**Background**

Data-centre operators link switches and servers in neighbouring racks at 40 Gb/s. They want a ready-made active optical cable: a fibre cable with a pluggable QSFP+ transceiver fixed for good at each end. Technicians fit and remove it by hand, from crowded front panels, while the equipment runs.

**Goals**

- Four lanes of 10 Gb/s each way over a nominal 15 m, ±5 %.
- Latches by itself when pushed home. Releases with one hand, without tools, at no more than 30 N, and is then ready to latch again.
- Stays latched under a 90 N pull on the cable.
- Follows cable guides of 35 mm radius.
- Finished mass of 250 g at most.
- 50,000 cables a year, at a factory cost of no more than 60 US dollars each.

**Constraints**

- Host port to SFF-8436, with a cage opening of 18.65 × 8.8 mm. The inserted body is 18.35 × 8.5 mm, each ±0.1.
- The cage's stop meets a face on the plug. The cage has a spring flap on each side, which holds on a shoulder 29.6 mm behind that face. Anything larger than the inserted section starts at least 48.2 mm behind it.
- The host socket takes a card edge 16.4 mm wide and 1.0 mm thick, with 38 contacts at 0.8 mm pitch. The edge lies 2.5 mm in front of the stop face.
- Outside the cage, each plug with its release stays within 21 mm width and 14 mm height, so that neighbouring ports remain usable. No stiff part reaches more than 145 mm from the nose, even during release, so that the rack door closes.
- 3.3 V supply, at most 1.5 W an end, plugged and unplugged under power.
- Case temperature 0 to 70 °C, in dry indoor air. The host's heat sink rests on the plug's top face.
- The plug must not spoil the host's radio-emission approval.

# The design

**What the port and the technician ask**

The port fixes the inserted section, the stop, the latch shoulders and the card edge. I measure from the nose tip and the underside: stop face at 4.2 mm, latch shoulders at 33.8, card edge at 1.7. What remains is to carry 90 N from the cable to the shoulders, to release with 30 N or less, and to bring 1.5 W out to the top face.

Both ends do the same work, so one plug design serves both. That makes 100,000 plugs a year from one set of tools, which helps the cost target.

**Light that turns a corner under a low roof**

The lasers and photodiodes lie flat on the board and face upwards, while the fibres arrive along it. Bending the fibres down on to the dies would need no mirror, but there is only 4.35 mm between the board and the 0.9 mm roof. Even a 5 mm bend does not fit.

A moulded polycarbonate lens block, 3.2 mm high, turns the light instead. Its 45° face reflects without a coating, since the critical angle at an index of 1.57 is asin(1/1.57) = 39.6°. Eight lenses face the dies and eight face the fibres.

The fibres end in a standard MT ferrule, using the outer four of its twelve positions on each side. Two pegs on the block place it. One is round; the other is a diamond that stops rotation but gives way along the pitch. The ferrule therefore needs no powered alignment on the line, which saves cost. The price is an optical mould that holds lenses and pegs to 0.003 mm. A 0.2 mm spring-steel clip presses the ferrule home.

**Two shells, split at the board**

Milled shells would avoid casting tools. But 200,000 shells a year at five minutes each is 16,700 machine hours, so the cost target rules them out. Both shells are zinc die castings, nickel plated. Aluminium would be lighter, but the 250 g limit does not call for it, and zinc suits the thin walls.

The seam lies at 2.8 mm, within the board's thickness of 2.25 to 3.25. The upper shell is a deep trough with the flat cooling face; the lower is a shallow cover. An equal split at 4.25 would put the board 1 mm below the seam, and the upper shell would need ledges reaching down to it.

At the nose, two 45° hooks lift the cover against the seam as it is pushed forward. Two M2 screws clamp the rear, with about 4 mm of thread in the zinc. Their heads are sunk 0.1 mm inside the underside, clear of the cage. Tongues on the cover overlap the side seams for shielding.

**A latch that releases along the pull**

A swinging bail is the usual alternative. One long enough for a fingertip, say 15 mm, sweeps 15 mm from its pivot and leaves the 14 mm height band. I use a slider that moves in the direction of the pull.

It is one piece of 0.46 mm stainless 304: two arms in side recesses, joined by a bridge over the rear of the upper shell. The cage's flaps drop into dips in the arms and stand behind the shells' shoulders. Pulling the slider 2 mm back runs 30° cams under the flaps and raises them 0.8 mm, which takes 0.8/tan 30° = 1.4 mm of travel. Lugs on the arms then meet ribs in the cover, and the same pull draws out the plug.

Two springs of 0.28 mm wire return the slider. Their rate is 70,000 × 0.28⁴/(8 × 1.32³ × 20) = 1.17 N/mm. Fitted 1.7 mm short of free length they give 2 N each, and 4.3 N each after the stroke.

The handle is stiff TPU, moulded over two ears of the slider. Its legs straddle the cable boot and its grip passes above it.

**Ninety newtons from yarn to cage**

The pull goes through the cable's aramid yarn, not its fibres. A copper ring crimps the yarn on to a grooved brass anchor, whose hexagon flange sits half in each shell and also resists twist. The flange bears on 18.3 mm², so 90/18.3 = 4.9 MPa.

At the latch, each side takes 45 N on two strips of shoulder, above and below the cam slot. They are 3.1 mm high together and engaged 0.6 mm deep: 45/(3.1 × 0.6) = 24 MPa if the flap spans both. Zinc carries that easily. None of this load passes through the slider, so a tug on the cable does not release the plug.

A slotted TPE boot spreads the bend where the cable leaves.

**Heat out through both faces of the board**

The driver, amplifier and lasers are rated at 0.7 + 0.6 + 0.1 = 1.4 W. A 12 × 10 mm silicone pad links the board's underside to a pedestal in the cover. At 5 W/mK and 0.8 mm it has 0.0008/(5 × 0.00012) = 1.3 K/W. Two pads of 7 × 3 mm give a direct path up to bosses in the upper shell. All are squeezed by 20 %. The lower pad has 120 mm² against 42 above, so the board is pressed up on to its ledges.

**Bought parts and the circuit**

I buy the dies, ferrule, screws, straps, conductive O-ring and 3 mm cable with eight OM3 fibres. The board is six-layer FR4. A transistor ramps the supply at about 2.3 V/ms, so 21 µF behind it draws about 50 mA on plugging in.

**Putting it together**

1. Mount the dies and glue the lens block over them.
2. Thread boot, ring, O-ring and anchor on the cable, glue the fibres into the ferrule, and crimp.
3. Push the ferrule on to its pegs and snap on the clip.
4. Mould the handle on the slider, slide it on to the upper shell from the rear, then add springs and upper pads.
5. Bring board, cable end and upper shell together.
6. Hook in the cover with its pad, push it forward and drive the screws.
7. Test, label, coil and strap.

**Check against the brief**

- Port sizes: met as drawn. The section is 18.35 × 8.5 mm, the card edge is 16.4 × 1.0 mm, with room for 19 contacts a side at 0.8 mm, and the shoulders are 29.6 mm behind the stop. The first enlargement is 53.1 mm behind it. Whether the two plated castings and the bent slider together hold the section's ±0.1 mm is still to be worked out.
- Length: met, about 15.4 m. Data rate: to be tested.
- Outside size: met, 18.6 mm wide, 12.4 mm high including the label, and 129.9 mm from the nose with the handle pulled.
- Mass: met, 214 g, of which the cable is 115 g.
- Release: one hand and no tools, met; the force is to be tested. I estimate 27 N with stiff flaps.
- Latching when pushed home, and being ready to latch again: to be tested. With flaps of 6.5 N, I expect unaided return only up to a friction coefficient of about 0.3. Dry steel on nickel can exceed that, so the slider's arms need a dry PTFE film, at a small extra cost.
- 90 N pull: to be tested, above all the crimp. The stresses worked out above are low.
- 35 mm guides: met only if the cable is bought to a bend rating of 35 mm or less, which the model does not name yet. The boot's slots close only at about 16 to 21 mm, so it eases a bend but does not prevent one that is too tight.
- Power, and plugging under power: to be tested. The 1.4 W of die ratings leaves 0.1 W for the controller and losses, whose draw I must add up before release.
- Temperature: to be tested. I estimate 83 °C under the lasers at a 70 °C case, against their limit of 85. With thin via plating and a poor seam I expect 86 °C, which would miss it. The vias under the dies must therefore be filled with copper, which makes the board dearer, and the case of the poor seam worked out again.
- Emissions: to be tested. The nose slot, 16.6 mm wide and up to 1.6 high, is closed only by the card, though it lies deep in the cage.
- Cost: not costed, so the 60 dollars is not shown; parts, tools and labour have to be priced first. Common plugs, cast shells and peg-located optics serve it.

I accept two more trade-offs. The board drops into its seat with 0.1 mm a side and no lead-in, which suits hands better than robots. A fault at one end means replacing the whole cable.

There is no fuse, and that I do not accept: if the host does not limit the current, a short could make the plug hot enough to burn a hand. The board needs a chip fuse ahead of the transistor, rated, after derating for heat, well above the 1.5/3.3 = 0.45 A it carries; its loss comes out of the 0.1 W left. How hot the plug gets from a partial short too weak to blow it must still be checked.

The model below still lacks the film, the filled vias, the fuse and the cable's bend rating. All four hold up its release.

design.py (build123d, millimetres) builds the pieces and their assembly, and ends with product, the parts list, where each made piece names the folder of its shop programs.

FILE: design.py
"""40G QSFP+ active optical cable, 15 m: two like plugs on a strapped coil.

A plug's frame: x from the tip of the nose to the cable, z up from the underside that enters the cage.
"""
from math import cos, pi, radians, sin, sqrt, tan

from build123d import *


# QSFP+ module, SFF-8436
WIDTH, HEIGHT = 18.35, 8.5
HALF = WIDTH / 2
STOP_X = 4.2
LATCH_X = STOP_X + 29.6
CARD_X, CARD_Z, CARD_W, CARD_T = STOP_X - 2.5, 2.25, 16.4, 1.0
CARD_TOP, CARD_BEVEL = CARD_Z + CARD_T, 0.3

# Shells
LENGTH, SEAM_Z, PLAY, EDGE_R = 73, 2.8, 0.1, 0.2
NOSE_X, LIP_Z, LIP_T, RAIL = 8, 6.2, 0.7, 0.7
LEAD_IN = (1.2, 0.25)
KEY_W, KEY_END = 1.0, 20.7
WINDOW, WINDOW_Y = 1.6, 6.2
HUMP_FOOT, HUMP_X, HUMP_Z = 57.3, 61.7, 10.9
KEEL_FOOT, KEEL_X, KEEL_Z = 59.3, 61.3, -1.4
TONGUE_X, TONGUE_W, TONGUE_T = 2, 13.6, 0.7
HOOK_X, HOOK_Z, HOOK_RAMP, HOOK_Y = 10.5, 2.1, 1.3, CARD_W / 2 + PLAY
SCREW_X, SCREW_Y, COUNTERBORE_D, HEAD_D, HEAD_H = 56, 6.9, 3.6, 3, 0.6
FLOAT = 0.2  # the cover's lengthwise room: it is pushed home on the hooks, then screwed
SHOULDER_BREAK = (0.35, 0.2)
DRAFT, CORE_DRAFT = 1, 2.5
WALL, ROOM_W, ENGINE_ROOM_W, ROOM_R, FLOOR_R, ROOM_END = 0.9, 14, 12.8, 0.8, 0.4, 50.5
CHANNEL_W, REAR_ROOM_X, REAR_ROOM_W, COVER_ROOM_W = 7.2, 59.5, 11.2, 10
BOSS_L, BOSS_Z = 5, 2.0  # the seam steps down to the screw bosses, and again to the spring pockets
BOSS_X, BOSS_END = SCREW_X - BOSS_L / 2, SCREW_X + BOSS_L / 2
LAPS, LAP_Y, LAP_T, LAP_H = [(20, 30.5), (44, 52)], 7.1, 0.7, 0.8  # tongues that close the side seams
SEAT_Z = CARD_Z - PLAY  # room for a thick board, which the thermal pad lifts against the upper shell
RELIEF = 0.3  # between the shells and any copper on the board
SCREW_D, SCREW_L, SCREW_PITCH, CLEAR_D, TAP_DEPTH, DRILL_DEPTH = 2, 5.5, 0.4, 2.3, 4.8, 5.45
HEAD_Z = HEAD_H + PLAY
SADDLE_X, SADDLE_W = 65, 8.8
LABEL_X, LABEL_L, LABEL_W, LABEL_T, LABEL_RECESS = 32.2, 27.6, 15.6, 0.1, 0.15
ORIGIN_X, ORIGIN_L, LABEL_R = 63.2, 3, 0.5

# Release slider and its springs
STRIP, BEND_R, U_BEND_R, CORNER_R, STROKE = 0.46, 0.46, 0.7, 0.25, 2
ARM_Y, ARM_Z0, ARM_Z1 = HALF - STRIP / 2, 1.45, 7.45
RECESS_Y = ARM_Y - STRIP / 2 - PLAY
BRIDGE_X, BRIDGE_Z = 65.4, 10.7
HUMP_END = BRIDGE_X - 0.03  # the slider's forward stop, with room for the plating
LEDGE_Z, DECK_Z = ARM_Z0 - PLAY, BRIDGE_Z - STRIP - PLAY
DIP_X, DIP, ARM_TIP = 42, 0.8, LATCH_X + 0.5
CAM_X, CAM_FOOT, CAM_ANGLE, CAM_Z0, CAM_Z1 = 31.6, LATCH_X - 0.1, 30, 2.9, 5.8
LUG_X, LUG_Y, LUG_H, NOTCH_X = 59.5, 6.5, 1.5, 56.85
LUG_SLIT = 0.6  # room for the punch above the spring lug
JOG_X, JOG_L, JOG = 73.45, 0.75, 0.52
EAR_END, EAR_Z0, EAR_Z1, EAR_HOLE = 79, 2.4, 7.8, 1.4
EAR_HOLES = [(76.9, 3.9), (76.9, 6.3)]
SPRING_D, SPRING_WIRE, SPRING_COILS, SPRING_L, SPRING_FREE = 1.6, 0.28, 20, 9.4, 11.1  # 2 N each at rest, 4.3 N pulled
SPRING_X, SPRING_Y, SPRING_Z = LUG_X + STRIP / 2, 7.1, ARM_Z0 + SPRING_D / 2
POCKET_R, SPRING_CUP, STOP_L, STOP_BREAK = SPRING_D / 2 + PLAY, 1.3, 5, 0.3

# Pull tab, measured from its front face
TAB_X, TAB_L, TAB_Z0, TAB_Z1 = 73.9, 54, 7, 9
ROOT_Z, ROOT_L, ROOT_END, ROOT_BLEND = 1.2, 6.5, 9.5, 6
LEG_IN, LEG_OUT = 7.5, 9.3
TAB_OUTLINE = [(ROOT_END + ROOT_BLEND + 1, LEG_OUT, 30), (30, 9, 8), (36, 6.6, 9), (45, 8.7, 12), (TAB_L, 8.5, 4)]  # x, y, corner radius
OPENING_L, OPENING_R = 31, 4
DISH_X, DISH, RIM = 33.4, 0.4, 1
CHEVRON_X, CHEVRON_PITCH, CHEVRON_W, CHEVRON_SWEEP, CHEVRON_RIB, CHEVRON_H = 42.3, 3.3, 10, 3.3, 1.3, 0.3

# Cable entry
CABLE_D, CABLE_Z = 3, HEIGHT / 2
BOOT_D, BOOT_TIP_D, BOOT_TAPER_X, BOOT_END = 6, 4.6, 84, 110
SLOTS, SLOT_X, SLOT_PITCH, SLOT_W, SLOT_WEB = 9, 85, 2.8, 0.8, 2.5
BOOT_X, BOOT_FLANGE_D, BOOT_FLANGE_L, BOOT_FLATS = 70.5, 7.2, 1.4, 6.4
ANCHOR_X, ANCHOR_HEX, ANCHOR_FLANGE_L, ANCHOR_BORE, ANCHOR_MOUTH, ANCHOR_CHAMFER = 66.1, 6.35, 1.2, 1.6, 0.4, 0.15
GLAND_W, GASKET_CORD, GASKET_SEAT_D, COLLAR_D, COLLAR_L = 1.3, 1, 4.6, 3.8, 0.6
BARREL_D, BARREL_L, TAIL_D, TAIL_L = 3, 4.3, 2.3, 4.2
GROOVES, GROOVE_W, GROOVE_D = (0.9, 2.5), 0.7, 2.7  # measured from the collar
RING_TUBE, RING_WALL, RING_FLATS, YARN = 4.3, 0.4, 3.76, 0.05
BARREL_Z, RING_L = ANCHOR_FLANGE_L + GLAND_W + COLLAR_L, BARREL_L + TAIL_L
ANCHOR_L, RING_X = BARREL_Z + RING_L, ANCHOR_X + BARREL_Z
GASKET_X, JACKET_X = ANCHOR_X + ANCHOR_FLANGE_L + GLAND_W / 2, RING_X + BARREL_L

# Board and optics
CARD_END, CARD_STEP_X, CARD_REAR_W, ROUTER_R = 52, 17, 13.8, 0.5
POST_X, POST_L, POST_Y = 13, 2, 7.4
SPOT_X, BEAM_Z = 33, 1.9  # where the light leaves the board, and the fibres' height above it
MT_W, MT_H, MT_L, MT_SHOULDER, PEG_D, PEG_PITCH, FIBRE_PITCH = 6.4, 2.5, 8, (2, 7, 3), 0.7, 4.6, 0.25  # MT ferrule, IEC 61754-5
MT_BOOT = (2, 3.6, 1.2)
FIBRES = [(n - 6.5) * FIBRE_PITCH for n in (1, 2, 3, 4, 9, 10, 11, 12)]
LENS_FRONT, LENS_BACK, LENS_W, LENS_H, LENS_WALL, LENS_ROOM = -5, 2.7, 10, 3.2, 1.1, 0.6
CRADLE_L, CRADLE_W, CRADLE_H, CRADLE_LEDGE, CRADLE_PLAY = 5.5, 8.8, 2, 0.5, 0.1  # clear of the widest MT ferrule of IEC 61754-5
DIE_LENS_R, FIBRE_LENS_R, LENSLET_D, LENS_RECESS = 0.25, 0.3, 0.24, (3.4, 1.2, 0.55)  # for an index of 1.57 at 850 nm
PEG_L, PEG_PLAY, DETENT = 1.6, 0.01, 0.4  # pegs and lenses need an optical mould that holds 0.003
PEG_DIAMOND = (0.56, 0.9)  # diagonals along and across the pegs' pitch
ARRAY, ARRAY_Y = (0.3, 1, 0.15), 4 * FIBRE_PITCH
DIE, DIE_Y, DIE_GAP, BOND_WIRE = (1.6, 2.2, 0.25), 1.5, 0.25, 0.025
DIE_X = SPOT_X - ARRAY[0] / 2 - DIE_GAP - DIE[0] / 2
CLIP_T, CLIP_R, CLIP_W, CLIP_Z = 0.2, 0.8, 8, 4.1
CLIP_FORK_Z, CLIP_FORK_R, CLIP_GAP = 3.15, 0.6, MT_BOOT[1] + 2 * PLAY  # the fork ends under the corner, which keeps its full width
CLIP_SLOPE, CLIP_BEAD, CLIP_LIP, CLIP_PINCH = 40, 0.75, 1.25, 0.1
PAD, PAD_X, PAD_R, PAD_GAP = (12, 10, 1), 30.5, 0.5, 0.8  # under the board
ROOF_PAD, ROOF_PAD_X, ROOF_PAD_Y = (7, 3, 1), 23.3, 4.7  # on the board, each side of the lanes
PEDESTAL_Z, ROOF_BOSS_Z = CARD_Z - PAD_GAP, CARD_TOP + PAD_GAP
ROOF_BOSS_X, ROOF_BOSS_END, ROOF_BOSS_Y = ROOF_PAD_X - ROOF_PAD[0] / 2 - 0.2, ROOF_PAD_X + ROOF_PAD[0] / 2 + 0.1, ROOF_PAD_Y - ROOF_PAD[1] / 2 - 0.2

# Coil: 15 m of bought cable (8 x OM3 50/125 with aramid yarn, 115 g) in five layers, tight in the straps and loose between them
COIL_R, COIL_OVAL, COIL_START, COIL_STEP = 82, 2.5, 75, 15
STRAP_ANGLES, STRAP_W, STRAP_T, STRAP_ROOM, STRAP_R = (-7, 168), 15, 1, (25.8, 15.3), 3.2
STRAND_PITCH, STRAND_SPREAD, LAYER_PITCH, LAYER_SPREAD = 3.25, 1.3, 3.05, 1.2
WINDING = [(0, -2.3, 4), (4.65, 2.35, 4), (4.9, 2.35, 3), (10.65, -3.4, 3), (10.9, -3.4, 2), (17.65, 3.35, 2),
           (17.9, 3.35, 1), (23.65, -2.4, 1), (23.9, -2.4, 0), (28.8, 2.55, 0)]  # turn, strand from the middle, layer
LEAD_LEFT = [(-24, 65.5, 22.8), (-3, 74.5, 20.8)]
LEAD_RIGHT = [(-57, 83.5, 2.2), (-33, 98, 8), (-5, 99, 18), (21, 90, 21.5), (43, 75, 21)]
PLUGS = [Pos(93.5, -44, 22) * Rot(Z=110.6) * Rot(Y=2.7) * Rot(X=-6.5),
         Pos(-87, -48.5, 28) * Rot(Z=63) * Rot(Y=0.7) * Rot(X=-176)]

BASE = (Align.CENTER, Align.CENTER, Align.MIN)
CABLE_AXIS = Axis((0, 0, CABLE_Z), (1, 0, 0))
CENTRE_PLANE = Plane.XY.offset(CABLE_Z)


def span(x0, x1, y0, y1):
    """Corners of a rectangle, anticlockwise."""
    (x0, x1), (y0, y1) = sorted((x0, x1)), sorted((y0, y1))
    return [(x0, y0), (x1, y0), (x1, y1), (x0, y1)]


def both_sides(half):
    """A closed outline from its half at +y."""
    return [(x, -y) for x, y in half] + half[::-1]


def pocket(outline, z0, z1, radius=ROOM_R):
    """A drafted core with round corners, open at z0."""
    with BuildPart() as core:
        with BuildSketch(Plane.XY.offset(z0)) as plan:
            Polygon(*outline)
            fillet(plan.vertices(), radius)
        extrude(amount=z1 - z0, taper=CORE_DRAFT)
        fillet(core.edges().filter_by_position(Axis.Z, z1 - 0.01, z1 + 0.01), FLOOR_R)
    return core.part


def card_outline():
    """The board's plan: a step clears the laps and latch dips, two notches sit on the shell's posts."""
    front, rear, post = CARD_W / 2, CARD_REAR_W / 2, POST_L / 2
    return both_sides([(CARD_X, front), (POST_X - post, front), (POST_X - post, POST_Y), (POST_X + post, POST_Y),
                       (POST_X + post, front), (CARD_STEP_X, front), (CARD_STEP_X, rear), (CARD_END, rear)])


def card_seat():
    """What both shells leave free for the board. They bear only on its bare margins: the front wall arches over the tracks."""
    with BuildPart() as seat:
        with BuildSketch(Plane.XY.offset(SEAT_Z)):
            add(card_plan())
            offset(amount=PLAY, kind=Kind.INTERSECTION)
        extrude(amount=CARD_TOP - SEAT_Z)
        with BuildSketch(Plane.XY.offset(CARD_TOP)):
            Polygon(*span(NOSE_X, HOOK_X, -ROOM_W / 2, ROOM_W / 2))
        extrude(amount=RELIEF)
    return seat.part


def laps(play, end_play):
    """The cover's tongues, or with play their grooves in the upper shell."""
    with BuildPart() as tongues:
        with BuildSketch(Plane.XY.offset(SEAM_Z)):
            for x0, x1 in LAPS:
                Polygon(*span(x0 - end_play, x1 + end_play, LAP_Y - play, LAP_Y + LAP_T + play))
            mirror(about=Plane.XZ)
        extrude(amount=LAP_H + play)
    return tongues.part


def slider_room():
    """What both shells leave free at their sides: arm recesses, latch dips and cam slots.

    The cams ride on the floor, and lift the cage's flaps on to the broken edges of the shoulders.
    """
    z0, z1, floor = LEDGE_Z, ARM_Z1 + PLAY, RECESS_Y + PLAY - DIP
    with BuildPart() as room:
        with BuildSketch(Plane.XY.offset(z0)):
            Polygon((LATCH_X, floor), (LATCH_X + STROKE + 1, floor), (DIP_X + STROKE + 1, RECESS_Y), (LENGTH + 1, RECESS_Y), (LENGTH + 1, HALF),
                    (LATCH_X - SHOULDER_BREAK[0], HALF), (LATCH_X, HALF - SHOULDER_BREAK[1]))
        extrude(amount=z1 - z0)
        with BuildSketch(Plane.XY.offset(SEAM_Z)):
            Polygon(*span(CAM_X - PLAY, LATCH_X, floor, HALF))
        extrude(amount=CAM_Z1 + PLAY - SEAM_Z)
        with BuildSketch(Plane.XY.offset(z1)):
            Polygon(*span(HUMP_END, LENGTH + 1, RECESS_Y, HALF))
        extrude(amount=HUMP_Z - z1)
        mirror(about=Plane.XZ)
    return room.part


def cable_seat():
    """Fibre passage, and the seats of gasket, boot flange and boot; the anchor's hexagon keeps the cable from twisting the fibres."""
    steps = [(SADDLE_X - 1, CABLE_D), (ANCHOR_X, GASKET_SEAT_D), (BOOT_X, BOOT_FLANGE_D + PLAY), (BOOT_X + BOOT_FLANGE_L, BOOT_D), (LENGTH + 1, 0)]
    with BuildPart() as seat:
        with BuildSketch(CENTRE_PLANE):
            for (x0, d), (x1, _) in zip(steps, steps[1:]):
                Polygon(*span(x0, x1, 0, d / 2))
        revolve(axis=CABLE_AXIS)
        with Locations((LENGTH, 0, CABLE_Z)):
            Box(LENGTH, WIDTH, BOOT_FLATS + PLAY, mode=Mode.INTERSECT)
        with BuildSketch(Plane.YZ.offset(ANCHOR_X - FLOAT)):
            with Locations((0, CABLE_Z)):
                RegularPolygon(ANCHOR_HEX / 2 + PLAY, 6, major_radius=False, rotation=30)
        extrude(amount=FLOAT + ANCHOR_FLANGE_L)
    return seat.part


def tapped_holes():
    with BuildPart() as holes:
        with Locations(*[(SCREW_X, s * SCREW_Y, BOSS_Z) for s in (1, -1)]):
            Cylinder(SCREW_D / 2, TAP_DEPTH, align=BASE)
            Cylinder((SCREW_D - SCREW_PITCH) / 2, DRILL_DEPTH, align=BASE)
    return holes.part


def hook_line(relief):
    """The joint at the nose, from the underside to the seam; only its ramp bears."""
    back, tip = HOOK_X + HOOK_RAMP + relief, HOOK_X + relief
    return [(back, 0), (back, HOOK_Z - HOOK_RAMP - relief), (tip, HOOK_Z - relief), (tip, SEAM_Z)]


def make_upper_shell():
    roof, lean, step, spring_end = HEIGHT - WALL, tan(radians(DRAFT)), BOSS_END + FLOAT, SPRING_X + SPRING_L
    with BuildPart() as shell:
        with BuildSketch(Plane.XZ):
            Polygon((0, LIP_Z), (NOSE_X, LIP_Z), (NOSE_X + lean * (LIP_Z - SEAM_Z), SEAM_Z), (BOSS_X, SEAM_Z), (BOSS_X, BOSS_Z), (step, BOSS_Z), (step, LEDGE_Z),
                    (LENGTH - lean * (DECK_Z - LEDGE_Z), LEDGE_Z), (LENGTH, DECK_Z), (HUMP_END, DECK_Z), (HUMP_END, HUMP_Z), (HUMP_X, HUMP_Z), (HUMP_FOOT, HEIGHT), (0, HEIGHT))
        extrude(amount=HALF, both=True)
        top = shell.edges().filter_by(lambda e: abs(e.center().Y) > HALF - PLAY and e.center().Z >= HEIGHT and e.center().X < HUMP_END - 1)
        fillet(top, EDGE_R)
        # Hooks whose 45 degree ramps lift the cover's nose against the seam, with the lead-in for the cage
        with BuildPart(mode=Mode.PRIVATE) as hook:
            with BuildSketch(Plane.XZ.offset(-HALF)) as side:
                Polygon((NOSE_X + lean * LIP_Z, 0), *hook_line(0), (NOSE_X + lean * (LIP_Z - SEAM_Z), SEAM_Z))
                fillet(side.vertices().group_by(Axis.X)[-1], 0.4)
            extrude(amount=HALF - HOOK_Y)
            mirror(about=Plane.XZ)
        add(hook.part)
        with BuildSketch():
            Polygon((NOSE_X, HALF - LEAD_IN[1]), (NOSE_X + LEAD_IN[0], HALF), (NOSE_X, HALF))
            mirror(about=Plane.XZ)
        extrude(amount=LIP_Z, mode=Mode.SUBTRACT)
        # Stop recess, key groove and the two windows of the lip
        with BuildSketch(Plane.XY.offset(LIP_Z + LIP_T)):
            Polygon(*span(0, STOP_X, RAIL - HALF, HALF - RAIL))
            Polygon(*span(0, KEY_END, HALF - RAIL - KEY_W, HALF - RAIL))
        extrude(amount=HEIGHT, mode=Mode.SUBTRACT)
        with Locations(*[(STOP_X - WINDOW / 2, s * WINDOW_Y, LIP_Z) for s in (1, -1)]):
            Box(WINDOW, WINDOW, LIP_T, align=BASE, mode=Mode.SUBTRACT)
        # Rooms for the board, the fibres and the cable entry; two heat bosses stay, from the roof down to the pads
        for x0, x1, width, z0, z1 in ((NOSE_X + WALL + PLAY, ROOF_BOSS_X, ROOM_W, SEAM_Z, roof), (CARD_STEP_X, LATCH_X, 2 * ROOF_BOSS_Y, SEAM_Z, roof),
                                      (CARD_STEP_X, LATCH_X, ENGINE_ROOM_W, SEAM_Z, ROOF_BOSS_Z), (ROOF_BOSS_END, ROOM_END, ENGINE_ROOM_W, SEAM_Z, roof),
                                      (ROOM_END - 2, HUMP_X, CHANNEL_W, LEDGE_Z, roof)):
            add(pocket(span(x0, x1, -width / 2, width / 2), z0, z1), mode=Mode.SUBTRACT)
        with BuildPart(mode=Mode.SUBTRACT):
            add(pocket(span(REAR_ROOM_X, LENGTH - WALL - PLAY, -REAR_ROOM_W / 2, REAR_ROOM_W / 2), LEDGE_Z, HEIGHT))
            with BuildSketch(CENTRE_PLANE):
                Polygon(*span(SADDLE_X, LENGTH, -SADDLE_W / 2, SADDLE_W / 2))
            extrude(amount=HEIGHT, taper=-CORE_DRAFT, mode=Mode.SUBTRACT)
        with BuildSketch(Plane.XY.offset(LEDGE_Z)):
            Polygon(*span(SADDLE_X, LENGTH, -SADDLE_W / 2, SADDLE_W / 2))
        extrude(amount=CABLE_Z - LEDGE_Z, mode=Mode.SUBTRACT)
        add(cable_seat(), mode=Mode.SUBTRACT)
        add(laps(PLAY, FLOAT), mode=Mode.SUBTRACT)
        # Posts that locate the board by its notches
        with BuildSketch(Plane.XY.offset(CARD_Z)):
            Polygon(*span(POST_X - POST_L / 2, POST_X + POST_L / 2, POST_Y, CARD_W / 2))
            mirror(about=Plane.XZ)
        extrude(amount=SEAM_Z - CARD_Z)
        add(card_seat(), mode=Mode.SUBTRACT)
        # Spring pockets, loaded in the open between the slider's lug and a cup
        with BuildSketch(Plane.XY.offset(LEDGE_Z)):
            Polygon((step, SPRING_Y - POCKET_R), (spring_end, SPRING_Y - POCKET_R), (spring_end, SPRING_Y + POCKET_R),
                    (spring_end - SPRING_CUP, SPRING_Y + POCKET_R), (spring_end - SPRING_CUP, HALF), (step, HALF))
            mirror(about=Plane.XZ)
        extrude(amount=2 * POCKET_R, mode=Mode.SUBTRACT)
        add(tapped_holes(), mode=Mode.SUBTRACT)
        add(slider_room(), mode=Mode.SUBTRACT)
        with BuildSketch(Plane.YZ.offset(HUMP_END)):
            Polygon((RECESS_Y, DECK_Z - U_BEND_R), (RECESS_Y, DECK_Z), (RECESS_Y - U_BEND_R, DECK_Z))
            mirror(about=Plane.YZ)
        extrude(amount=LENGTH - HUMP_END, mode=Mode.SUBTRACT)
    return shell.part

def make_lower_shell():
    step, stop = BOSS_X - FLOAT, SPRING_X + STROKE
    with BuildPart() as cover:
        with BuildSketch(Plane.XZ):
            Polygon((NOSE_X, 0), (KEEL_FOOT, 0), (KEEL_X, KEEL_Z), (LENGTH - PLAY, KEEL_Z), (LENGTH, LEDGE_Z), (BOSS_END, LEDGE_Z),
                    (BOSS_END, BOSS_Z), (step, BOSS_Z), (step, SEAM_Z), (NOSE_X, SEAM_Z))
        extrude(amount=HALF, both=True)
        fillet(cover.edges().filter_by(lambda e: abs(e.center().Y) > HALF - PLAY and e.center().Z <= 0 and e.center().X < LENGTH - 1), EDGE_R)
        # The skirts end in blunt wedges that lie on the upper shell's hooks
        with BuildPart(mode=Mode.SUBTRACT):
            with BuildSketch(Plane.XZ.offset(-HALF)):
                Polygon((NOSE_X, 0), *hook_line(FLOAT), (NOSE_X, SEAM_Z))
            extrude(amount=HALF - HOOK_Y + PLAY)
            mirror(about=Plane.XZ)
        # Tongue that guards the card
        with BuildPart():
            with BuildSketch() as tongue:
                Polygon(*span(TONGUE_X, NOSE_X, -TONGUE_W / 2, TONGUE_W / 2))
                fillet(tongue.vertices().group_by(Axis.X)[0], 0.4)
            extrude(amount=TONGUE_T)
        with Locations((LABEL_X, 0, 0)):
            Box(LABEL_L + 4 * PLAY, LABEL_W + 4 * PLAY, LABEL_RECESS, align=BASE, mode=Mode.SUBTRACT)
        # Rooms, board seat, laps, heat pedestal and cable saddle
        add(pocket(span(NOSE_X + WALL + PLAY, ROOM_END, -ROOM_W / 2, ROOM_W / 2), SEAM_Z, WALL), mode=Mode.SUBTRACT)
        add(pocket(span(ROOM_END - 2, HUMP_X + 2, -CHANNEL_W / 2, CHANNEL_W / 2), SEAM_Z, WALL), mode=Mode.SUBTRACT)
        add(pocket(span(KEEL_X, SADDLE_X, -COVER_ROOM_W / 2, COVER_ROOM_W / 2), LEDGE_Z, KEEL_Z + 1.5), mode=Mode.SUBTRACT)
        for end, width, z in ((HOOK_X + FLOAT, CARD_W, CARD_Z - RELIEF), (CARD_STEP_X + ROUTER_R + FLOAT, CARD_W, SEAT_Z), (CARD_END + FLOAT, CARD_REAR_W, SEAT_Z)):
            with BuildSketch(Plane.XY.offset(z)):
                Polygon(*span(NOSE_X, end, -width / 2 - PLAY, width / 2 + PLAY))
            extrude(amount=SEAM_Z - z, mode=Mode.SUBTRACT)
        add(laps(0, 0))
        with Locations((PAD_X, 0, WALL)):
            Box(PAD[0] + 1, PAD[1] + 1, PEDESTAL_Z - WALL, align=BASE)
        with BuildSketch(Plane.XY.offset(LEDGE_Z)):
            Polygon(*span(SADDLE_X, LENGTH - PLAY, PLAY - SADDLE_W / 2, SADDLE_W / 2 - PLAY))
        extrude(amount=CABLE_Z - LEDGE_Z)
        add(cable_seat(), mode=Mode.SUBTRACT)
        # Ribs that guide the springs, with a lead-in, and whose ends stop the slider's lugs
        with BuildPart() as rib:
            with BuildSketch(Plane.XY.offset(LEDGE_Z)):
                Polygon((stop, SPRING_Y + POCKET_R), (stop + STOP_L, SPRING_Y + POCKET_R), (stop + STOP_L, RECESS_Y), (stop + STOP_BREAK, RECESS_Y), (stop, RECESS_Y - STOP_BREAK))
            extrude(amount=SPRING_D)
            chamfer(rib.edges().group_by(Axis.Z)[-1].sort_by(Axis.Y)[0], STOP_BREAK - PLAY)
            mirror(about=Plane.XZ)
        add(slider_room(), mode=Mode.SUBTRACT)
        with Locations(*[Pos(SCREW_X, s * SCREW_Y, 0) * Rot(X=180) for s in (1, -1)]):
            CounterBoreHole(CLEAR_D / 2, COUNTERBORE_D / 2, HEAD_Z, SEAM_Z)
    return cover.part


# Middle lines of the slider's strip, seen from above
ARM_LINE = [(CAM_X, ARM_Y), (CAM_FOOT - DIP / tan(radians(CAM_ANGLE)), ARM_Y), (CAM_FOOT, ARM_Y - DIP), (DIP_X, ARM_Y), (JOG_X, ARM_Y), (JOG_X + JOG_L, ARM_Y - JOG), (EAR_END, ARM_Y - JOG)]
LUG_ROOT = LUG_X + BEND_R + STRIP / 2 + 0.3
LUG_LINE = [(LUG_X, LUG_Y), (LUG_X, ARM_Y), (LUG_ROOT, ARM_Y)]
BRIDGE_LINE = [(-ARM_Y, ARM_Z1), (-ARM_Y, BRIDGE_Z - STRIP / 2), (ARM_Y, BRIDGE_Z - STRIP / 2), (ARM_Y, ARM_Z1)]
KNEE_Z = BRIDGE_Z - STRIP - U_BEND_R


def bent_strip(plane, line, thickness, radius, width):
    """Strip along a middle line, with bends of that inside radius."""
    with BuildPart() as strip:
        with BuildSketch(plane):
            with BuildLine():
                FilletPolyline(*line, radius=radius + thickness / 2)
            trace(line_width=thickness)
        extrude(amount=width)
    return strip.part


def make_latch_slider():
    with BuildPart() as slider:
        add(bent_strip(Plane.XY, ARM_LINE, STRIP, BEND_R, HUMP_Z))
        with BuildSketch(Plane.XZ) as side:
            Polygon((CAM_X, CAM_Z0), (ARM_TIP, CAM_Z0), (ARM_TIP, ARM_Z0), (NOTCH_X, ARM_Z0), (NOTCH_X, ARM_Z0 + LUG_H + LUG_SLIT),
                    (LUG_ROOT, ARM_Z0 + LUG_H + LUG_SLIT), (LUG_ROOT, ARM_Z0), (LENGTH, ARM_Z0), (LENGTH, EAR_Z0), (EAR_END, EAR_Z0), (EAR_END, EAR_Z1),
                    (LENGTH, EAR_Z1), (LENGTH, KNEE_Z), (BRIDGE_X, KNEE_Z), (BRIDGE_X, ARM_Z1), (ARM_TIP, ARM_Z1), (ARM_TIP, CAM_Z1), (CAM_X, CAM_Z1))
            fillet(side.vertices().filter_by(lambda v: abs(v.X - LUG_ROOT) > PLAY), CORNER_R)
            with Locations(*EAR_HOLES):
                Circle(EAR_HOLE / 2, mode=Mode.SUBTRACT)
        extrude(amount=-HALF, mode=Mode.INTERSECT)
        add(bent_strip(Plane.XY.offset(ARM_Z0), LUG_LINE, STRIP, BEND_R, LUG_H))
        mirror(about=Plane.XZ)
        add(bent_strip(Plane.YZ.offset(BRIDGE_X), BRIDGE_LINE, STRIP, U_BEND_R, LENGTH - BRIDGE_X))
    return slider.part


def make_pull_tab(keyed=True):
    """keyed: with the room that the slider's ears take in it."""
    corners = both_sides([(x, y) for x, y, _ in TAB_OUTLINE])
    blend = ROOT_END + ROOT_BLEND
    radii = [r for *_, r in TAB_OUTLINE + TAB_OUTLINE[::-1]]
    with BuildSketch() as plan:
        with BuildLine():
            FilletPolyline((0, -LEG_OUT), *corners, (0, LEG_OUT), radius=radii)
            Line((0, LEG_OUT), (0, -LEG_OUT))
        make_face()
    with BuildSketch() as dish:
        add(plan.sketch)
        offset(amount=-RIM)
        Polygon(*span(0, DISH_X, -WIDTH, WIDTH), mode=Mode.SUBTRACT)
    with BuildPart() as tab:
        with BuildSketch(Plane.XY.offset(TAB_Z0)):
            add(plan.sketch)
            RectangleRounded(2 * OPENING_L, 2 * LEG_IN, OPENING_R, mode=Mode.SUBTRACT)
        extrude(amount=TAB_Z1 - TAB_Z0)
        fillet(tab.edges().group_by(Axis.Z)[-1].filter_by(lambda e: e.center().X > PLAY), 0.3)
        # Both faces of the grip are dished, with three chevrons
        for floor, way in ((TAB_Z1 - DISH, 1), (TAB_Z0 + DISH, -1)):
            with BuildSketch(Plane.XY.offset(floor)):
                add(dish.sketch)
            extrude(amount=DISH, dir=(0, 0, way), mode=Mode.SUBTRACT)
            with BuildSketch(Plane.XY.offset(floor)):
                with Locations(*[(CHEVRON_X + n * CHEVRON_PITCH, 0) for n in range(3)]):
                    Polygon((-CHEVRON_RIB, 0), (-CHEVRON_RIB - CHEVRON_SWEEP, -CHEVRON_W / 2), (-CHEVRON_SWEEP, -CHEVRON_W / 2), (0, 0),
                            (-CHEVRON_SWEEP, CHEVRON_W / 2), (-CHEVRON_RIB - CHEVRON_SWEEP, CHEVRON_W / 2))
            extrude(amount=CHEVRON_H, dir=(0, 0, way))
        # Deep roots, moulded round the slider's ears
        with BuildPart():
            with BuildSketch(Plane.XY.offset(TAB_Z0)):
                Polygon(*span(0, blend, LEG_IN, LEG_OUT))
            extrude(amount=ROOT_Z - TAB_Z0, taper=0.6)
            with BuildSketch(Plane.XZ):
                with BuildLine():
                    FilletPolyline((0, ROOT_Z), (ROOT_L, ROOT_Z), (ROOT_END, TAB_Z0), (blend, TAB_Z0), radius=[0.8, 4])
                    Polyline((blend, TAB_Z0), (blend, TAB_Z1), (0, TAB_Z1), (0, ROOT_Z))
                make_face()
            extrude(amount=WIDTH, both=True, mode=Mode.INTERSECT)
            mirror(about=Plane.XZ)
        if keyed:
            add(Pos(-TAB_X, 0, 0) * make_latch_slider(), mode=Mode.SUBTRACT)
    return tab.part


def make_return_spring():
    with BuildPart() as spring:
        Cylinder(SPRING_D / 2, SPRING_L, align=BASE)
        Cylinder(SPRING_D / 2 - SPRING_WIRE, SPRING_L, align=BASE, mode=Mode.SUBTRACT)
    return spring.part


def make_screw():
    """Thin pan head screw, JCIS 10-70 type 1, M2 with a cross recess."""
    with BuildPart() as screw:
        Cylinder(HEAD_D / 2, HEAD_H, align=BASE)
        fillet(screw.edges().sort_by(Axis.Z)[-1], 0.35)
        with Locations((0, 0, -SCREW_L)):
            Cylinder(SCREW_D / 2, SCREW_L, align=BASE)
        chamfer(screw.edges().sort_by(Axis.Z)[0], 0.2)
        for plane in (Plane.XZ, Plane.YZ):
            with BuildSketch(plane):
                Polygon((-1, HEAD_H), (-0.3, HEAD_H - 0.9), (0.3, HEAD_H - 0.9), (1, HEAD_H))
            extrude(amount=0.22, both=True, mode=Mode.SUBTRACT)
    return screw.part


def boot_bore():
    """Half section of the boot's bore: wide over the crimp ring, then a sliding fit on the jacket."""
    step = RING_X + RING_L + 1
    return [(BOOT_X, 0), (BOOT_END, 0), (BOOT_END, CABLE_D / 2 + 0.05), (step + 1, CABLE_D / 2 + 0.2), (step, RING_TUBE / 2 + 0.05), (BOOT_X, RING_TUBE / 2 + 0.15)]


def make_boot():
    """Along x, about its own axis."""
    neck = BOOT_X + BOOT_FLANGE_L
    with BuildPart() as boot:
        with BuildSketch():
            Polygon((BOOT_X, 0), (BOOT_END, 0), (BOOT_END, BOOT_TIP_D / 2), (BOOT_TAPER_X, BOOT_D / 2), (neck, BOOT_D / 2), (neck, BOOT_FLANGE_D / 2), (BOOT_X, BOOT_FLANGE_D / 2))
            Polygon(*boot_bore(), mode=Mode.SUBTRACT)
        revolve(axis=Axis.X)
        # Two flats on the flange keep the boot from turning
        Box(2 * BOOT_END, WIDTH, BOOT_FLATS, mode=Mode.INTERSECT)
        # Pairs of slots, each a quarter turn from the last, let it bend
        with Locations(*[Pos(SLOT_X + n * SLOT_PITCH, 0, 0) * Rot(X=90 * (n + 1) + turn) * Pos(0, 0, SLOT_WEB / 2) for n in range(SLOTS) for turn in (0, 180)]):
            Box(SLOT_W, BOOT_D, BOOT_D, align=BASE, mode=Mode.SUBTRACT)
    return boot.part


def make_cable_anchor():
    """Along z: hexagon flange, gland for the gasket, collar that stops the ring, grooved barrel for the yarn, and a tail that goes into the jacket."""
    with BuildPart() as anchor:
        with BuildSketch():
            RegularPolygon(ANCHOR_HEX / 2, 6, major_radius=False)
        extrude(amount=ANCHOR_FLANGE_L)
        for d, length in ((BARREL_D, BARREL_Z + BARREL_L), (TAIL_D, ANCHOR_L)):
            Cylinder(d / 2, length, align=BASE)
            chamfer(anchor.edges().group_by(Axis.Z)[-1], ANCHOR_CHAMFER)
        with Locations((0, 0, BARREL_Z - COLLAR_L)):
            Cylinder(COLLAR_D / 2, COLLAR_L, align=BASE)
        with BuildSketch(Plane.XZ):
            for z in GROOVES:
                Polygon(*span(GROOVE_D / 2, BARREL_D, BARREL_Z + z, BARREL_Z + z + GROOVE_W))
        revolve(axis=Axis.Z, mode=Mode.SUBTRACT)
        # The fibres run loose through the bore, so any spare length slips back into the cable
        with Locations(Rot(X=180)):
            CounterSinkHole(ANCHOR_BORE / 2, ANCHOR_BORE / 2 + ANCHOR_MOUTH, ANCHOR_L, 90)
    return anchor.part


def make_crimp_ring():
    """A tube as crimped to a hexagon: it presses the yarn into the anchor's grooves, and the jacket on to its tail."""
    with BuildPart() as ring:
        with BuildSketch():
            RegularPolygon(RING_FLATS / 2, 6, major_radius=False)
            Circle(BARREL_D / 2 + YARN, mode=Mode.SUBTRACT)
        extrude(amount=RING_L)
        with BuildSketch(Plane.XZ):
            for z in GROOVES:
                Polygon(*span(GROOVE_D / 2 + YARN, BARREL_D / 2 + 2 * YARN, z + YARN, z + GROOVE_W - YARN))
        revolve(axis=Axis.Z)
    return ring.part


def make_shield_gasket():
    with BuildPart() as gasket:
        Torus((BARREL_D + GASKET_CORD) / 2, GASKET_CORD / 2)
    return gasket.part


def card_plan():
    with BuildSketch() as plan:
        Polygon(*card_outline())
        fillet(plan.vertices().filter_by(lambda v: CARD_X + 1 < v.X < CARD_END - 1 and abs(v.Y) < CARD_W / 2 - PLAY), ROUTER_R)
        chamfer(plan.vertices().group_by(Axis.X)[0], CARD_BEVEL + PLAY)
    return plan.sketch


def make_circuit_board():
    with BuildPart() as board:
        extrude(card_plan(), amount=CARD_T)
        chamfer(board.edges().filter_by(Axis.Y).group_by(Axis.X)[0], CARD_BEVEL)
    return board.part


def make_die(size):
    """A bare chip."""
    with BuildPart() as die:
        Box(*size, align=BASE)
    return die.part


def die_cut_sheet(length, width, thickness, radius):
    with BuildPart() as sheet:
        with BuildSketch():
            RectangleRounded(length, width, radius)
        extrude(amount=thickness)
    return sheet.part


def make_thermal_pad():
    return die_cut_sheet(*PAD, PAD_R)


def make_roof_pad():
    return die_cut_sheet(*ROOF_PAD, PAD_R)


def make_label():
    return die_cut_sheet(LABEL_L, LABEL_W, LABEL_T, LABEL_R)


def make_origin_label():
    return die_cut_sheet(ORIGIN_L, LABEL_W, LABEL_T, LABEL_R)


def ferrule_channel(length):
    """The room that the ferrule takes in the lens block's cradle, with draft for the slide."""
    with BuildPart() as channel:
        with BuildSketch(Plane.YZ.offset(LENS_BACK)):
            Polygon(*span(-MT_W / 2 - CRADLE_PLAY, MT_W / 2 + CRADLE_PLAY, BEAM_Z - MT_H / 2 - CRADLE_PLAY, LENS_H))
            Polygon(*span(CRADLE_LEDGE - MT_W / 2, MT_W / 2 - CRADLE_LEDGE, 0, BEAM_Z))
        extrude(amount=length, taper=-DRAFT / 2)
    return channel.part


def make_lens_block():
    """Its origin lies on the board, between the two arrays."""
    floor, inner = LENS_ROOM + 1, LENS_W / 2 - LENS_WALL
    front = LENS_FRONT + LENS_WALL + DETENT
    with BuildPart() as lens:
        with BuildSketch(Plane.YZ.offset(LENS_FRONT)):
            Trapezoid(LENS_W, LENS_H, 90 - DRAFT, align=(Align.CENTER, Align.MIN))
        extrude(amount=LENS_BACK - LENS_FRONT)
        # Two cheeks with ledges lead the ferrule on to the pegs, which alone place it, and catch it if it is tipped
        with Locations((LENS_BACK + CRADLE_L / 2, 0, 0)):
            Box(CRADLE_L, CRADLE_W, CRADLE_H, align=BASE)
        add(ferrule_channel(CRADLE_L), mode=Mode.SUBTRACT)
        add(pocket(span(front, LENS_BACK - LENS_WALL, -inner, inner), 0, LENS_ROOM), mode=Mode.SUBTRACT)
        # The back of the upper pocket is the 45 degree mirror
        with BuildPart(mode=Mode.SUBTRACT) as well:
            with BuildSketch(Plane.XZ):
                Polygon((front + PLAY, floor), (floor - BEAM_Z, floor), (LENS_H - BEAM_Z, LENS_H), (front, LENS_H))
            extrude(amount=inner, both=True)
            fillet(well.edges().filter_by_position(Axis.Z, 0, LENS_H - PLAY), 0.3)
        # V-groove into which the clip's knee snaps, bearing on both flanks; its closed ends hold the clip sideways
        depth = DETENT + (CLIP_R + CLIP_T) * (1 / cos(radians(CLIP_SLOPE)) - 1)
        mouth = depth / tan(radians(CLIP_SLOPE))
        with BuildSketch(Plane.XZ) as groove:
            Polygon((LENS_FRONT, BEAM_Z - mouth), (LENS_FRONT + depth, BEAM_Z), (LENS_FRONT, BEAM_Z + mouth))
            fillet(groove.vertices().sort_by(Axis.X)[-1], CLIP_R)
        extrude(amount=CLIP_W / 2 + PLAY, both=True, mode=Mode.SUBTRACT)
        with BuildSketch(Plane.YZ.offset(LENS_BACK)):
            with Locations((0, BEAM_Z)):
                Rectangle(*LENS_RECESS[:2])
        extrude(amount=-LENS_RECESS[2], mode=Mode.SUBTRACT)
        # One lens over each diode and one before each fibre, both about their focal length away
        for face, radius in ((Pos(0, 0, LENS_ROOM), DIE_LENS_R), (Pos(LENS_BACK - LENS_RECESS[2], 0, BEAM_Z) * Rot(Y=-90), FIBRE_LENS_R)):
            with Locations(*[face * Pos(0, y, sqrt(radius ** 2 - LENSLET_D ** 2 / 4)) for y in FIBRES]):
                Sphere(radius)
        with BuildSketch(Plane.YZ.offset(LENS_BACK)):
            with Locations((PEG_PITCH / 2, BEAM_Z), (-PEG_PITCH / 2, BEAM_Z)):
                Circle((PEG_D - PEG_PLAY) / 2)
        extrude(amount=PEG_L)
        chamfer(lens.edges(Select.LAST).group_by(Axis.X)[-1], 0.15)
        # The round peg places the ferrule; the other is a diamond, which keeps it from turning and gives room along the pitch
        along, across = (diagonal / 2 for diagonal in PEG_DIAMOND)
        with BuildSketch(Plane.YZ.offset(LENS_BACK)):
            with Locations((PEG_PITCH / 2, BEAM_Z)):
                Circle(PEG_D / 2)
                Polygon((along, 0), (0, across), (-along, 0), (0, -across), mode=Mode.SUBTRACT)
        extrude(amount=PEG_L, mode=Mode.SUBTRACT)
    return lens.part


def make_ferrule():
    """MT ferrule with its boot, along x from its polished face; its twelve fibre holes are left out."""
    with BuildPart() as ferrule:
        with Locations((MT_L / 2, 0, 0)):
            Box(MT_L, MT_W, MT_H)
        with Locations((MT_L - MT_SHOULDER[0] / 2, 0, 0)):
            Box(*MT_SHOULDER)
        with Locations((MT_L + MT_BOOT[0] / 2, 0, 0)):
            Box(*MT_BOOT)
        with BuildSketch(Plane.YZ):
            with GridLocations(PEG_PITCH, 0, 2, 1):
                Circle(PEG_D / 2)
        extrude(amount=MT_L, mode=Mode.SUBTRACT)
        with Locations((MT_L / 2, 0, MT_H / 2)):
            Box(2, 3, 0.6, mode=Mode.SUBTRACT)
    return ferrule.part


def clip_line():
    """Middle line of the clip: each jaw drops, turns in to a knee at the fibres' height and flares out again."""
    line, slope = [], radians(CLIP_SLOPE)
    for face, out in ((LENS_FRONT + DETENT, -1), (LENS_BACK + MT_L - CLIP_PINCH, 1)):
        knee = face + out * (CLIP_R + CLIP_T - (CLIP_R + CLIP_T / 2) / cos(slope))
        line += [(knee + out * CLIP_LIP, BEAM_Z - CLIP_LIP / tan(slope)), (knee, BEAM_Z),
                 (knee + out * CLIP_BEAD, BEAM_Z + CLIP_BEAD / tan(slope)), (knee + out * CLIP_BEAD, CLIP_Z)][::-out]
    return line

def make_ferrule_clip():
    """Presses the ferrule on to the lens block, in whose frame it lies; the rear jaw is forked round its boot."""
    with BuildPart() as clip:
        add(bent_strip(Plane.XZ.offset(-CLIP_W / 2), clip_line(), CLIP_T, CLIP_R, CLIP_W))
        with BuildSketch(Plane.YZ.offset(LENS_BACK)):
            RectangleRounded(CLIP_GAP, 2 * CLIP_FORK_Z, CLIP_FORK_R)
        extrude(amount=2 * MT_L, mode=Mode.SUBTRACT)
    return clip.part


def at(plug, *point):
    """A point of a plug, in the product's frame."""
    return tuple((plug * Pos(*point)).position)


def way(plug, *direction):
    """A direction of a plug, in the product's frame."""
    return tuple(Vector(at(plug, *direction)) - plug.position)


def coil_point(turn):
    """Where the cable lies after so many turns, clockwise from the left plug."""
    (t0, s0, l0), (t1, s1, l1) = next(pair for pair in zip(WINDING, WINDING[1:]) if turn <= pair[1][0])
    share = (turn - t0) / (t1 - t0)
    strand, layer = s0 + (s1 - s0) * share, l0 + (l1 - l0) * (1 - cos(pi * share)) / 2
    angle = radians(COIL_START - 360 * turn)
    first, second = map(radians, STRAP_ANGLES)
    swing = cos(angle - (first + second) / 2) - cos((second - first) / 2)
    loose = swing ** 2
    r = COIL_R + strand * (STRAND_PITCH + STRAND_SPREAD * loose) + loose * (COIL_OVAL + 0.4 * sin(1.4 * angle) + 1.5 * sin(2 * angle + 2 * layer))
    z = CABLE_D / 2 + STRAP_T * max(1 - loose, 0) + layer * (LAYER_PITCH + LAYER_SPREAD * loose)
    return r * cos(angle), r * sin(angle), z


def cable_run():
    """Points and headings of the cable, from the left plug's anchor round the coil to the right plug's."""
    right, left = PLUGS
    turns = [coil_point(n * COIL_STEP / 360) for n in range(int(WINDING[-1][0] * 360 / COIL_STEP) + 1)]
    points = [at(left, BOOT_END, 0, CABLE_Z), *LEAD_LEFT, *turns, *LEAD_RIGHT, at(right, BOOT_END, 0, CABLE_Z)]
    out, back = way(left, 1, 0, 0), way(right, -1, 0, 0)
    headings = [tuple((Vector(b) - Vector(a)).normalized()) for a, b in zip(points, points[2:])]
    return zip([at(left, JACKET_X, 0, CABLE_Z), *points, at(right, JACKET_X, 0, CABLE_Z)], [out, out, *headings, back, back])


def bond_wires(plug):
    for y in FIBRES:
        for u in (0,) if y < 0 else (-FIBRE_PITCH / 4, FIBRE_PITCH / 4):
            yield [["cable", at(plug, DIE_X + DIE[0] / 2 - PLAY, y + u, CARD_TOP + DIE[2]), way(plug, 0.6, 0, 0.8)],
                   ["cable", at(plug, SPOT_X - PLAY, y + u, CARD_TOP + ARRAY[2]), way(plug, 0.6, 0, -0.8)]]


def make_coil_strap():
    """Hook-and-loop tape round the bundle, lapped on itself at the top."""
    w, h = STRAP_ROOM
    with BuildPart() as strap:
        with BuildSketch(Plane.XZ):
            RectangleRounded(w + 4 * STRAP_T, h + 4 * STRAP_T, STRAP_R + 2 * STRAP_T)
            Polygon(*span(-w, w, -h, 0), mode=Mode.SUBTRACT)
            Polygon(*span(w / 4, w, 0, h), mode=Mode.SUBTRACT)
            RectangleRounded(w + 2 * STRAP_T, h + 2 * STRAP_T, STRAP_R + STRAP_T)
            RectangleRounded(w, h, STRAP_R, mode=Mode.SUBTRACT)
        extrude(amount=STRAP_W / 2, both=True)
    return strap.part


def springs_of(plug):
    return [plug * Pos(SPRING_X, s * SPRING_Y, SPRING_Z) * Rot(Y=90) for s in (1, -1)]


def on_axis(plug, x):
    return plug * Pos(x, 0, CABLE_Z) * Rot(Y=90)


def on_board(plug, x, y=0, z=0):
    return plug * Pos(x, y, CARD_TOP + z)


if __name__ == "__main__":
    upper, lower, slider, tab, spring, screw = make_upper_shell(), make_lower_shell(), make_latch_slider(), make_pull_tab(), make_return_spring(), make_screw()
    boot, anchor, ring, gasket, strap = make_boot(), make_cable_anchor(), make_crimp_ring(), make_shield_gasket(), make_coil_strap()
    board, lens, ferrule, clip, pad = make_circuit_board(), make_lens_block(), make_ferrule(), make_ferrule_clip(), make_thermal_pad()
    die, array, roof_pad, label, origin_label = make_die(DIE), make_die(ARRAY), make_roof_pad(), make_label(), make_origin_label()
    assembly = Compound(children=[
        *[Rot(Z=angle) * Pos(COIL_R, 0, STRAP_T + STRAP_ROOM[1] / 2) * strap for angle in STRAP_ANGLES],  # Coil strap
        *[plug * upper for plug in PLUGS],  # Upper shell
        *[plug * lower for plug in PLUGS],  # Lower shell
        *[plug * Pos(SCREW_X, s * SCREW_Y, HEAD_Z) * Rot(X=180) * screw for plug in PLUGS for s in (1, -1)],  # Screw
        *[plug * slider for plug in PLUGS],  # Latch slider
        *[plug * Pos(TAB_X, 0, 0) * tab for plug in PLUGS],  # Pull tab
        *[place * spring for plug in PLUGS for place in springs_of(plug)],  # Return spring
        *[plug * Pos(0, 0, CABLE_Z) * boot for plug in PLUGS],  # Boot
        *[on_axis(plug, ANCHOR_X) * anchor for plug in PLUGS],  # Cable anchor
        *[on_axis(plug, RING_X) * ring for plug in PLUGS],  # Crimp ring
        *[on_axis(plug, GASKET_X) * gasket for plug in PLUGS],  # Shield gasket
        *[plug * Pos(0, 0, CARD_Z) * board for plug in PLUGS],  # Circuit board
        *[on_board(plug, DIE_X, -DIE_Y) * die for plug in PLUGS],  # Laser driver
        *[on_board(plug, DIE_X, DIE_Y) * die for plug in PLUGS],  # Receiver amplifier
        *[on_board(plug, SPOT_X, -ARRAY_Y) * array for plug in PLUGS],  # Laser array
        *[on_board(plug, SPOT_X, ARRAY_Y) * array for plug in PLUGS],
        *[on_board(plug, SPOT_X) * lens for plug in PLUGS],  # Lens block
        *[on_board(plug, SPOT_X + LENS_BACK, 0, BEAM_Z) * ferrule for plug in PLUGS],  # Ferrule
        *[on_board(plug, SPOT_X) * clip for plug in PLUGS],  # Ferrule clip
        *[plug * Pos(PAD_X, 0, PEDESTAL_Z) * pad for plug in PLUGS],  # Thermal pad
        *[on_board(plug, ROOF_PAD_X, s * ROOF_PAD_Y, PAD_GAP - ROOF_PAD[2]) * roof_pad for plug in PLUGS for s in (1, -1)],  # Roof pad
        *[plug * Pos(LABEL_X, 0, LABEL_RECESS - LABEL_T) * label for plug in PLUGS],  # Label
        *[plug * Pos(ORIGIN_X, 0, KEEL_Z - LABEL_T) * origin_label for plug in PLUGS],  # Origin label
    ])

    def of(n, *pieces):
        """These pieces' copies in plug n."""
        return [f"{piece}-{n}" for piece in pieces]

    def pair(n, piece):
        return [f"{piece}-{2 * n - 1}", f"{piece}-{2 * n}"]

    def build(n, plug):
        """How one plug goes together."""
        up, down, back, front = (way(plug, *v) for v in ((0, 0, 1), (0, 0, -1), (1, 0, 0), (-1, 0, 0)))

        def put(copies, side, travel):
            return {"put": copies, "from": side, "travel": travel}

        return [
            {"group": f"engine {n}", "steps": [
                {"put": of(n, "Circuit board")}, put(of(n, *DIODES), up, 5), put(of(n, *CHIPS), up, 5), put(of(n, "Lens block"), up, 6),
                {"put": of(n, "Ferrule"), "path": [way(plug, PEG_L + 0.2, 0, 0), way(plug, 0, 0, 6)]}, put(of(n, "Ferrule clip"), up, 8)]},
            {"group": f"release {n}", "steps": [{"put": of(n, "Latch slider")}, put(of(n, "Pull tab"), back, 8)]},
            {"group": f"cover {n}", "steps": [{"put": of(n, "Lower shell")}, put(of(n, "Thermal pad"), up, 6)]},
            # The slider's lugs duck under the spring cups while its bridge is still behind the shell
            {"group": f"housing {n}", "steps": [
                {"put": of(n, "Upper shell")},
                {"put": [f"@release {n}"], "path": [way(plug, LENGTH - HUMP_END + PLAY, 0, 0), way(plug, 0, 0, -2 * POCKET_R), way(plug, 38, 0, 0)]},
                put(pair(n, "Return spring") + pair(n, "Roof pad"), down, 8)]},
            put(of(n, "Boot"), front, 42), put(of(n, "Crimp ring"), front, 12), put(of(n, "Shield gasket"), front, 5), put(of(n, "Cable anchor"), front, 10),
            put([f"@engine {n}"], front, 10), put([f"@housing {n}"], up, 12),
            {"put": [f"@cover {n}"], "turn": {"at": at(plug, HOOK_X, 0, 0), "axis": way(plug, 0, 1, 0), "angle": 4}, "path": [way(plug, HOOK_RAMP, 0, -HOOK_RAMP), way(plug, 0, 0, -10)]},
            put(pair(n, "Screw"), down, 10), put(of(n, "Label", "Origin label"), down, 5)]

    CHIPS, DIODES = ["Laser driver", "Receiver amplifier"], ["Laser array", "Photodiode array"]
    ENDS, AQUA = list(enumerate(PLUGS, 1)), "#45b5a8 plastic"
    JOINS = [("Pull tab", "Latch slider", "overmould"), ("Crimp ring", "Cable anchor", "crimp"), ("Lens block", "Circuit board", "glue"),
             ("Ferrule clip", "Lens block", "snap"), ("Label", "Lower shell", "glue"), ("Origin label", "Lower shell", "glue"),
             ("Thermal pad", "Lower shell", "glue"),  # the pads stick by their own tack
             *[(chip, "Circuit board", "glue") for chip in CHIPS + DIODES]]  # silver epoxy; the bond wires to the board's lands are left out
    product = {
        "name": "40G QSFP+ active optical cable, 15 m",
        "yearly": 50000,
        "pieces": {
            "Upper shell": {"folder": "upper_shell", "material": "zinc", "finish": "nickel"},
            "Lower shell": {"folder": "lower_shell", "material": "zinc", "finish": "nickel"},
            "Latch slider": {"folder": "latch_slider", "material": "stainless steel 304", "finish": "stainless steel", "flexible": True},  # half-hard strip
            "Pull tab": {"folder": "pull_tab", "material": "TPU", "finish": "black plastic"},  # a stiff grade of 64 Shore D
            "Return spring": {"folder": "return_spring", "material": "stainless spring steel 301", "finish": "stainless steel"},
            "Boot": {"folder": "boot", "material": "TPE", "finish": "black rubber"},
            "Cable anchor": {"folder": "cable_anchor", "material": "brass C360", "finish": "brass"},
            "Crimp ring": {"folder": "crimp_ring", "material": "copper", "finish": "copper", "set": True},
            "Circuit board": {"folder": "circuit_board", "material": "FR4", "finish": "green"},  # the bond lands are plated ENEPIG
            "Lens block": {"folder": "lens_block", "material": "PC", "finish": "clear"},
            "Ferrule clip": {"folder": "ferrule_clip", "material": "stainless spring steel 301", "finish": "stainless steel", "flexible": True},
            "Thermal pad": {"folder": "thermal_pad", "material": "silicone", "finish": "grey rubber"},  # soft, filled to 5 W/mK
            "Roof pad": {"folder": "roof_pad", "material": "silicone", "finish": "grey rubber"},  # the same sheet
            "Label": {"folder": "label", "material": "PET", "finish": "white plastic"},
            "Origin label": {"folder": "origin_label", "material": "PET", "finish": "white plastic"},
            "Screw": {"bought": "thin pan head cross-recess screw JCIS 10-70 type 1 M2x5.5 with locking patch", "material": "stainless steel 304", "finish": "stainless steel",
                      "threads": [{"male": True, "d": SCREW_D, "pitch": SCREW_PITCH, "from": [0, 0, -SCREW_PITCH], "to": [0, 0, -SCREW_L]}]},
            "Shield gasket": {"bought": "conductive silicone O-ring 3 x 1", "material": "silicone", "finish": "grey rubber"},
            "Laser driver": {"bought": "4 x 10 Gb/s VCSEL driver die 3.3 V 0.7 W", "material": "silicon", "finish": "dark grey", "grams": 0.002},
            "Receiver amplifier": {"bought": "4 x 10 Gb/s transimpedance amplifier die 3.3 V 0.6 W", "material": "silicon", "finish": "dark grey", "grams": 0.002},
            "Laser array": {"bought": "1 x 4 VCSEL array die 850 nm 0.1 W", "material": "gallium arsenide", "finish": "gold", "grams": 0.00024},
            "Photodiode array": {"bought": "1 x 4 PIN photodiode array die 850 nm", "material": "gallium arsenide", "finish": "gold", "grams": 0.00024},
            "Ferrule": {"bought": "MT ferrule with boot, 12 fibres, multimode", "material": "PPS-GF40", "finish": "black plastic", "grams": 0.25},
            "Coil strap": {"bought": "hook-and-loop tape 15 x 110", "material": "fabric", "finish": "black fabric", "grams": 0.8, "flexible": True}},
        "bodies": {"cable": [], **{f"slider {n}": of(n, "Latch slider", "Pull tab") for n, _ in ENDS}},
        "joins": [*[[*of(n, a, b), how] for n, _ in ENDS for a, b, how in JOINS],
                  *[[copy, *of(n, "Upper shell"), "glue"] for n, _ in ENDS for copy in pair(n, "Roof pad")]],
        "joints": [{"name": f"release {n}", "type": "slide", "on": "cable", "moves": f"slider {n}", "at": at(plug, LUG_X, 0, CABLE_Z),
                    "axis": way(plug, 1, 0, 0), "range": [0, STROKE]} for n, plug in ENDS],
        "stops": [{"joint": f"release {n}", "at": end, "between": of(n, "Latch slider", shell)} for n, _ in ENDS for end, shell in ((0, "Upper shell"), (STROKE, "Lower shell"))],
        "springs": [{"copy": copy, "from": [f"slider {n}", at(place, 0, 0, 0)], "to": ["cable", at(place, 0, 0, SPRING_L)]}
                    for n, plug in ENDS for copy, place in zip(pair(n, "Return spring"), springs_of(plug))],
        "cables": [{"d": CABLE_D, "finish": AQUA, "through": [["cable", *point] for point in cable_run()]},
                   *[{"d": FIBRE_PITCH, "finish": AQUA, "through": [
                       ["cable", at(plug, SPOT_X + LENS_BACK + MT_L + MT_BOOT[0], y, CARD_TOP + BEAM_Z), way(plug, 1, 0, 0)],
                       *[["cable", at(plug, x, 0.45 * y, CABLE_Z + (-1) ** k * FIBRE_PITCH / 2), way(plug, 1, 0, 0)] for x in (ANCHOR_X, ANCHOR_X + ANCHOR_L)]]}
                     for plug in PLUGS for k, y in enumerate(FIBRES)],
                   *[{"d": BOND_WIRE, "finish": "gold", "through": wire} for plug in PLUGS for wire in bond_wires(plug)]],
        # Boot, ring, gasket and anchor are threaded on the cable before its ferrule is glued, and the tab is moulded in place
        "order": [*[step for n, plug in ENDS for step in build(n, plug)],
                  {"put": ["Coil strap-1", "Coil strap-2"], "in_place": "tied"}],
        "show": [{"move": {f"release {n}": to}, "seconds": seconds} for n, _ in ENDS for to, seconds in ((STROKE, 2), (0, 1))],
        "stands": False, "mounted": ["Upper shell-1", "Upper shell-2"],
        "spec": {"mates": [[f"Upper shell-{n}", "QSFP module"] for n, _ in ENDS],
                 "swap": {"pull": way(PLUGS[0], 1, 0, 0), "grip": "Pull tab-1", "release": "release 1", "tools": False},
                 "loads": [{"joint": "release 1", "newtons": 30}, {"on": "Cable anchor-1", "newtons": 90, "way": way(PLUGS[0], 1, 0, 0)}],
                 "volts": 3.3, "watts": 3, "grams": 214},  # both plugs together; the mass includes the cable
    }
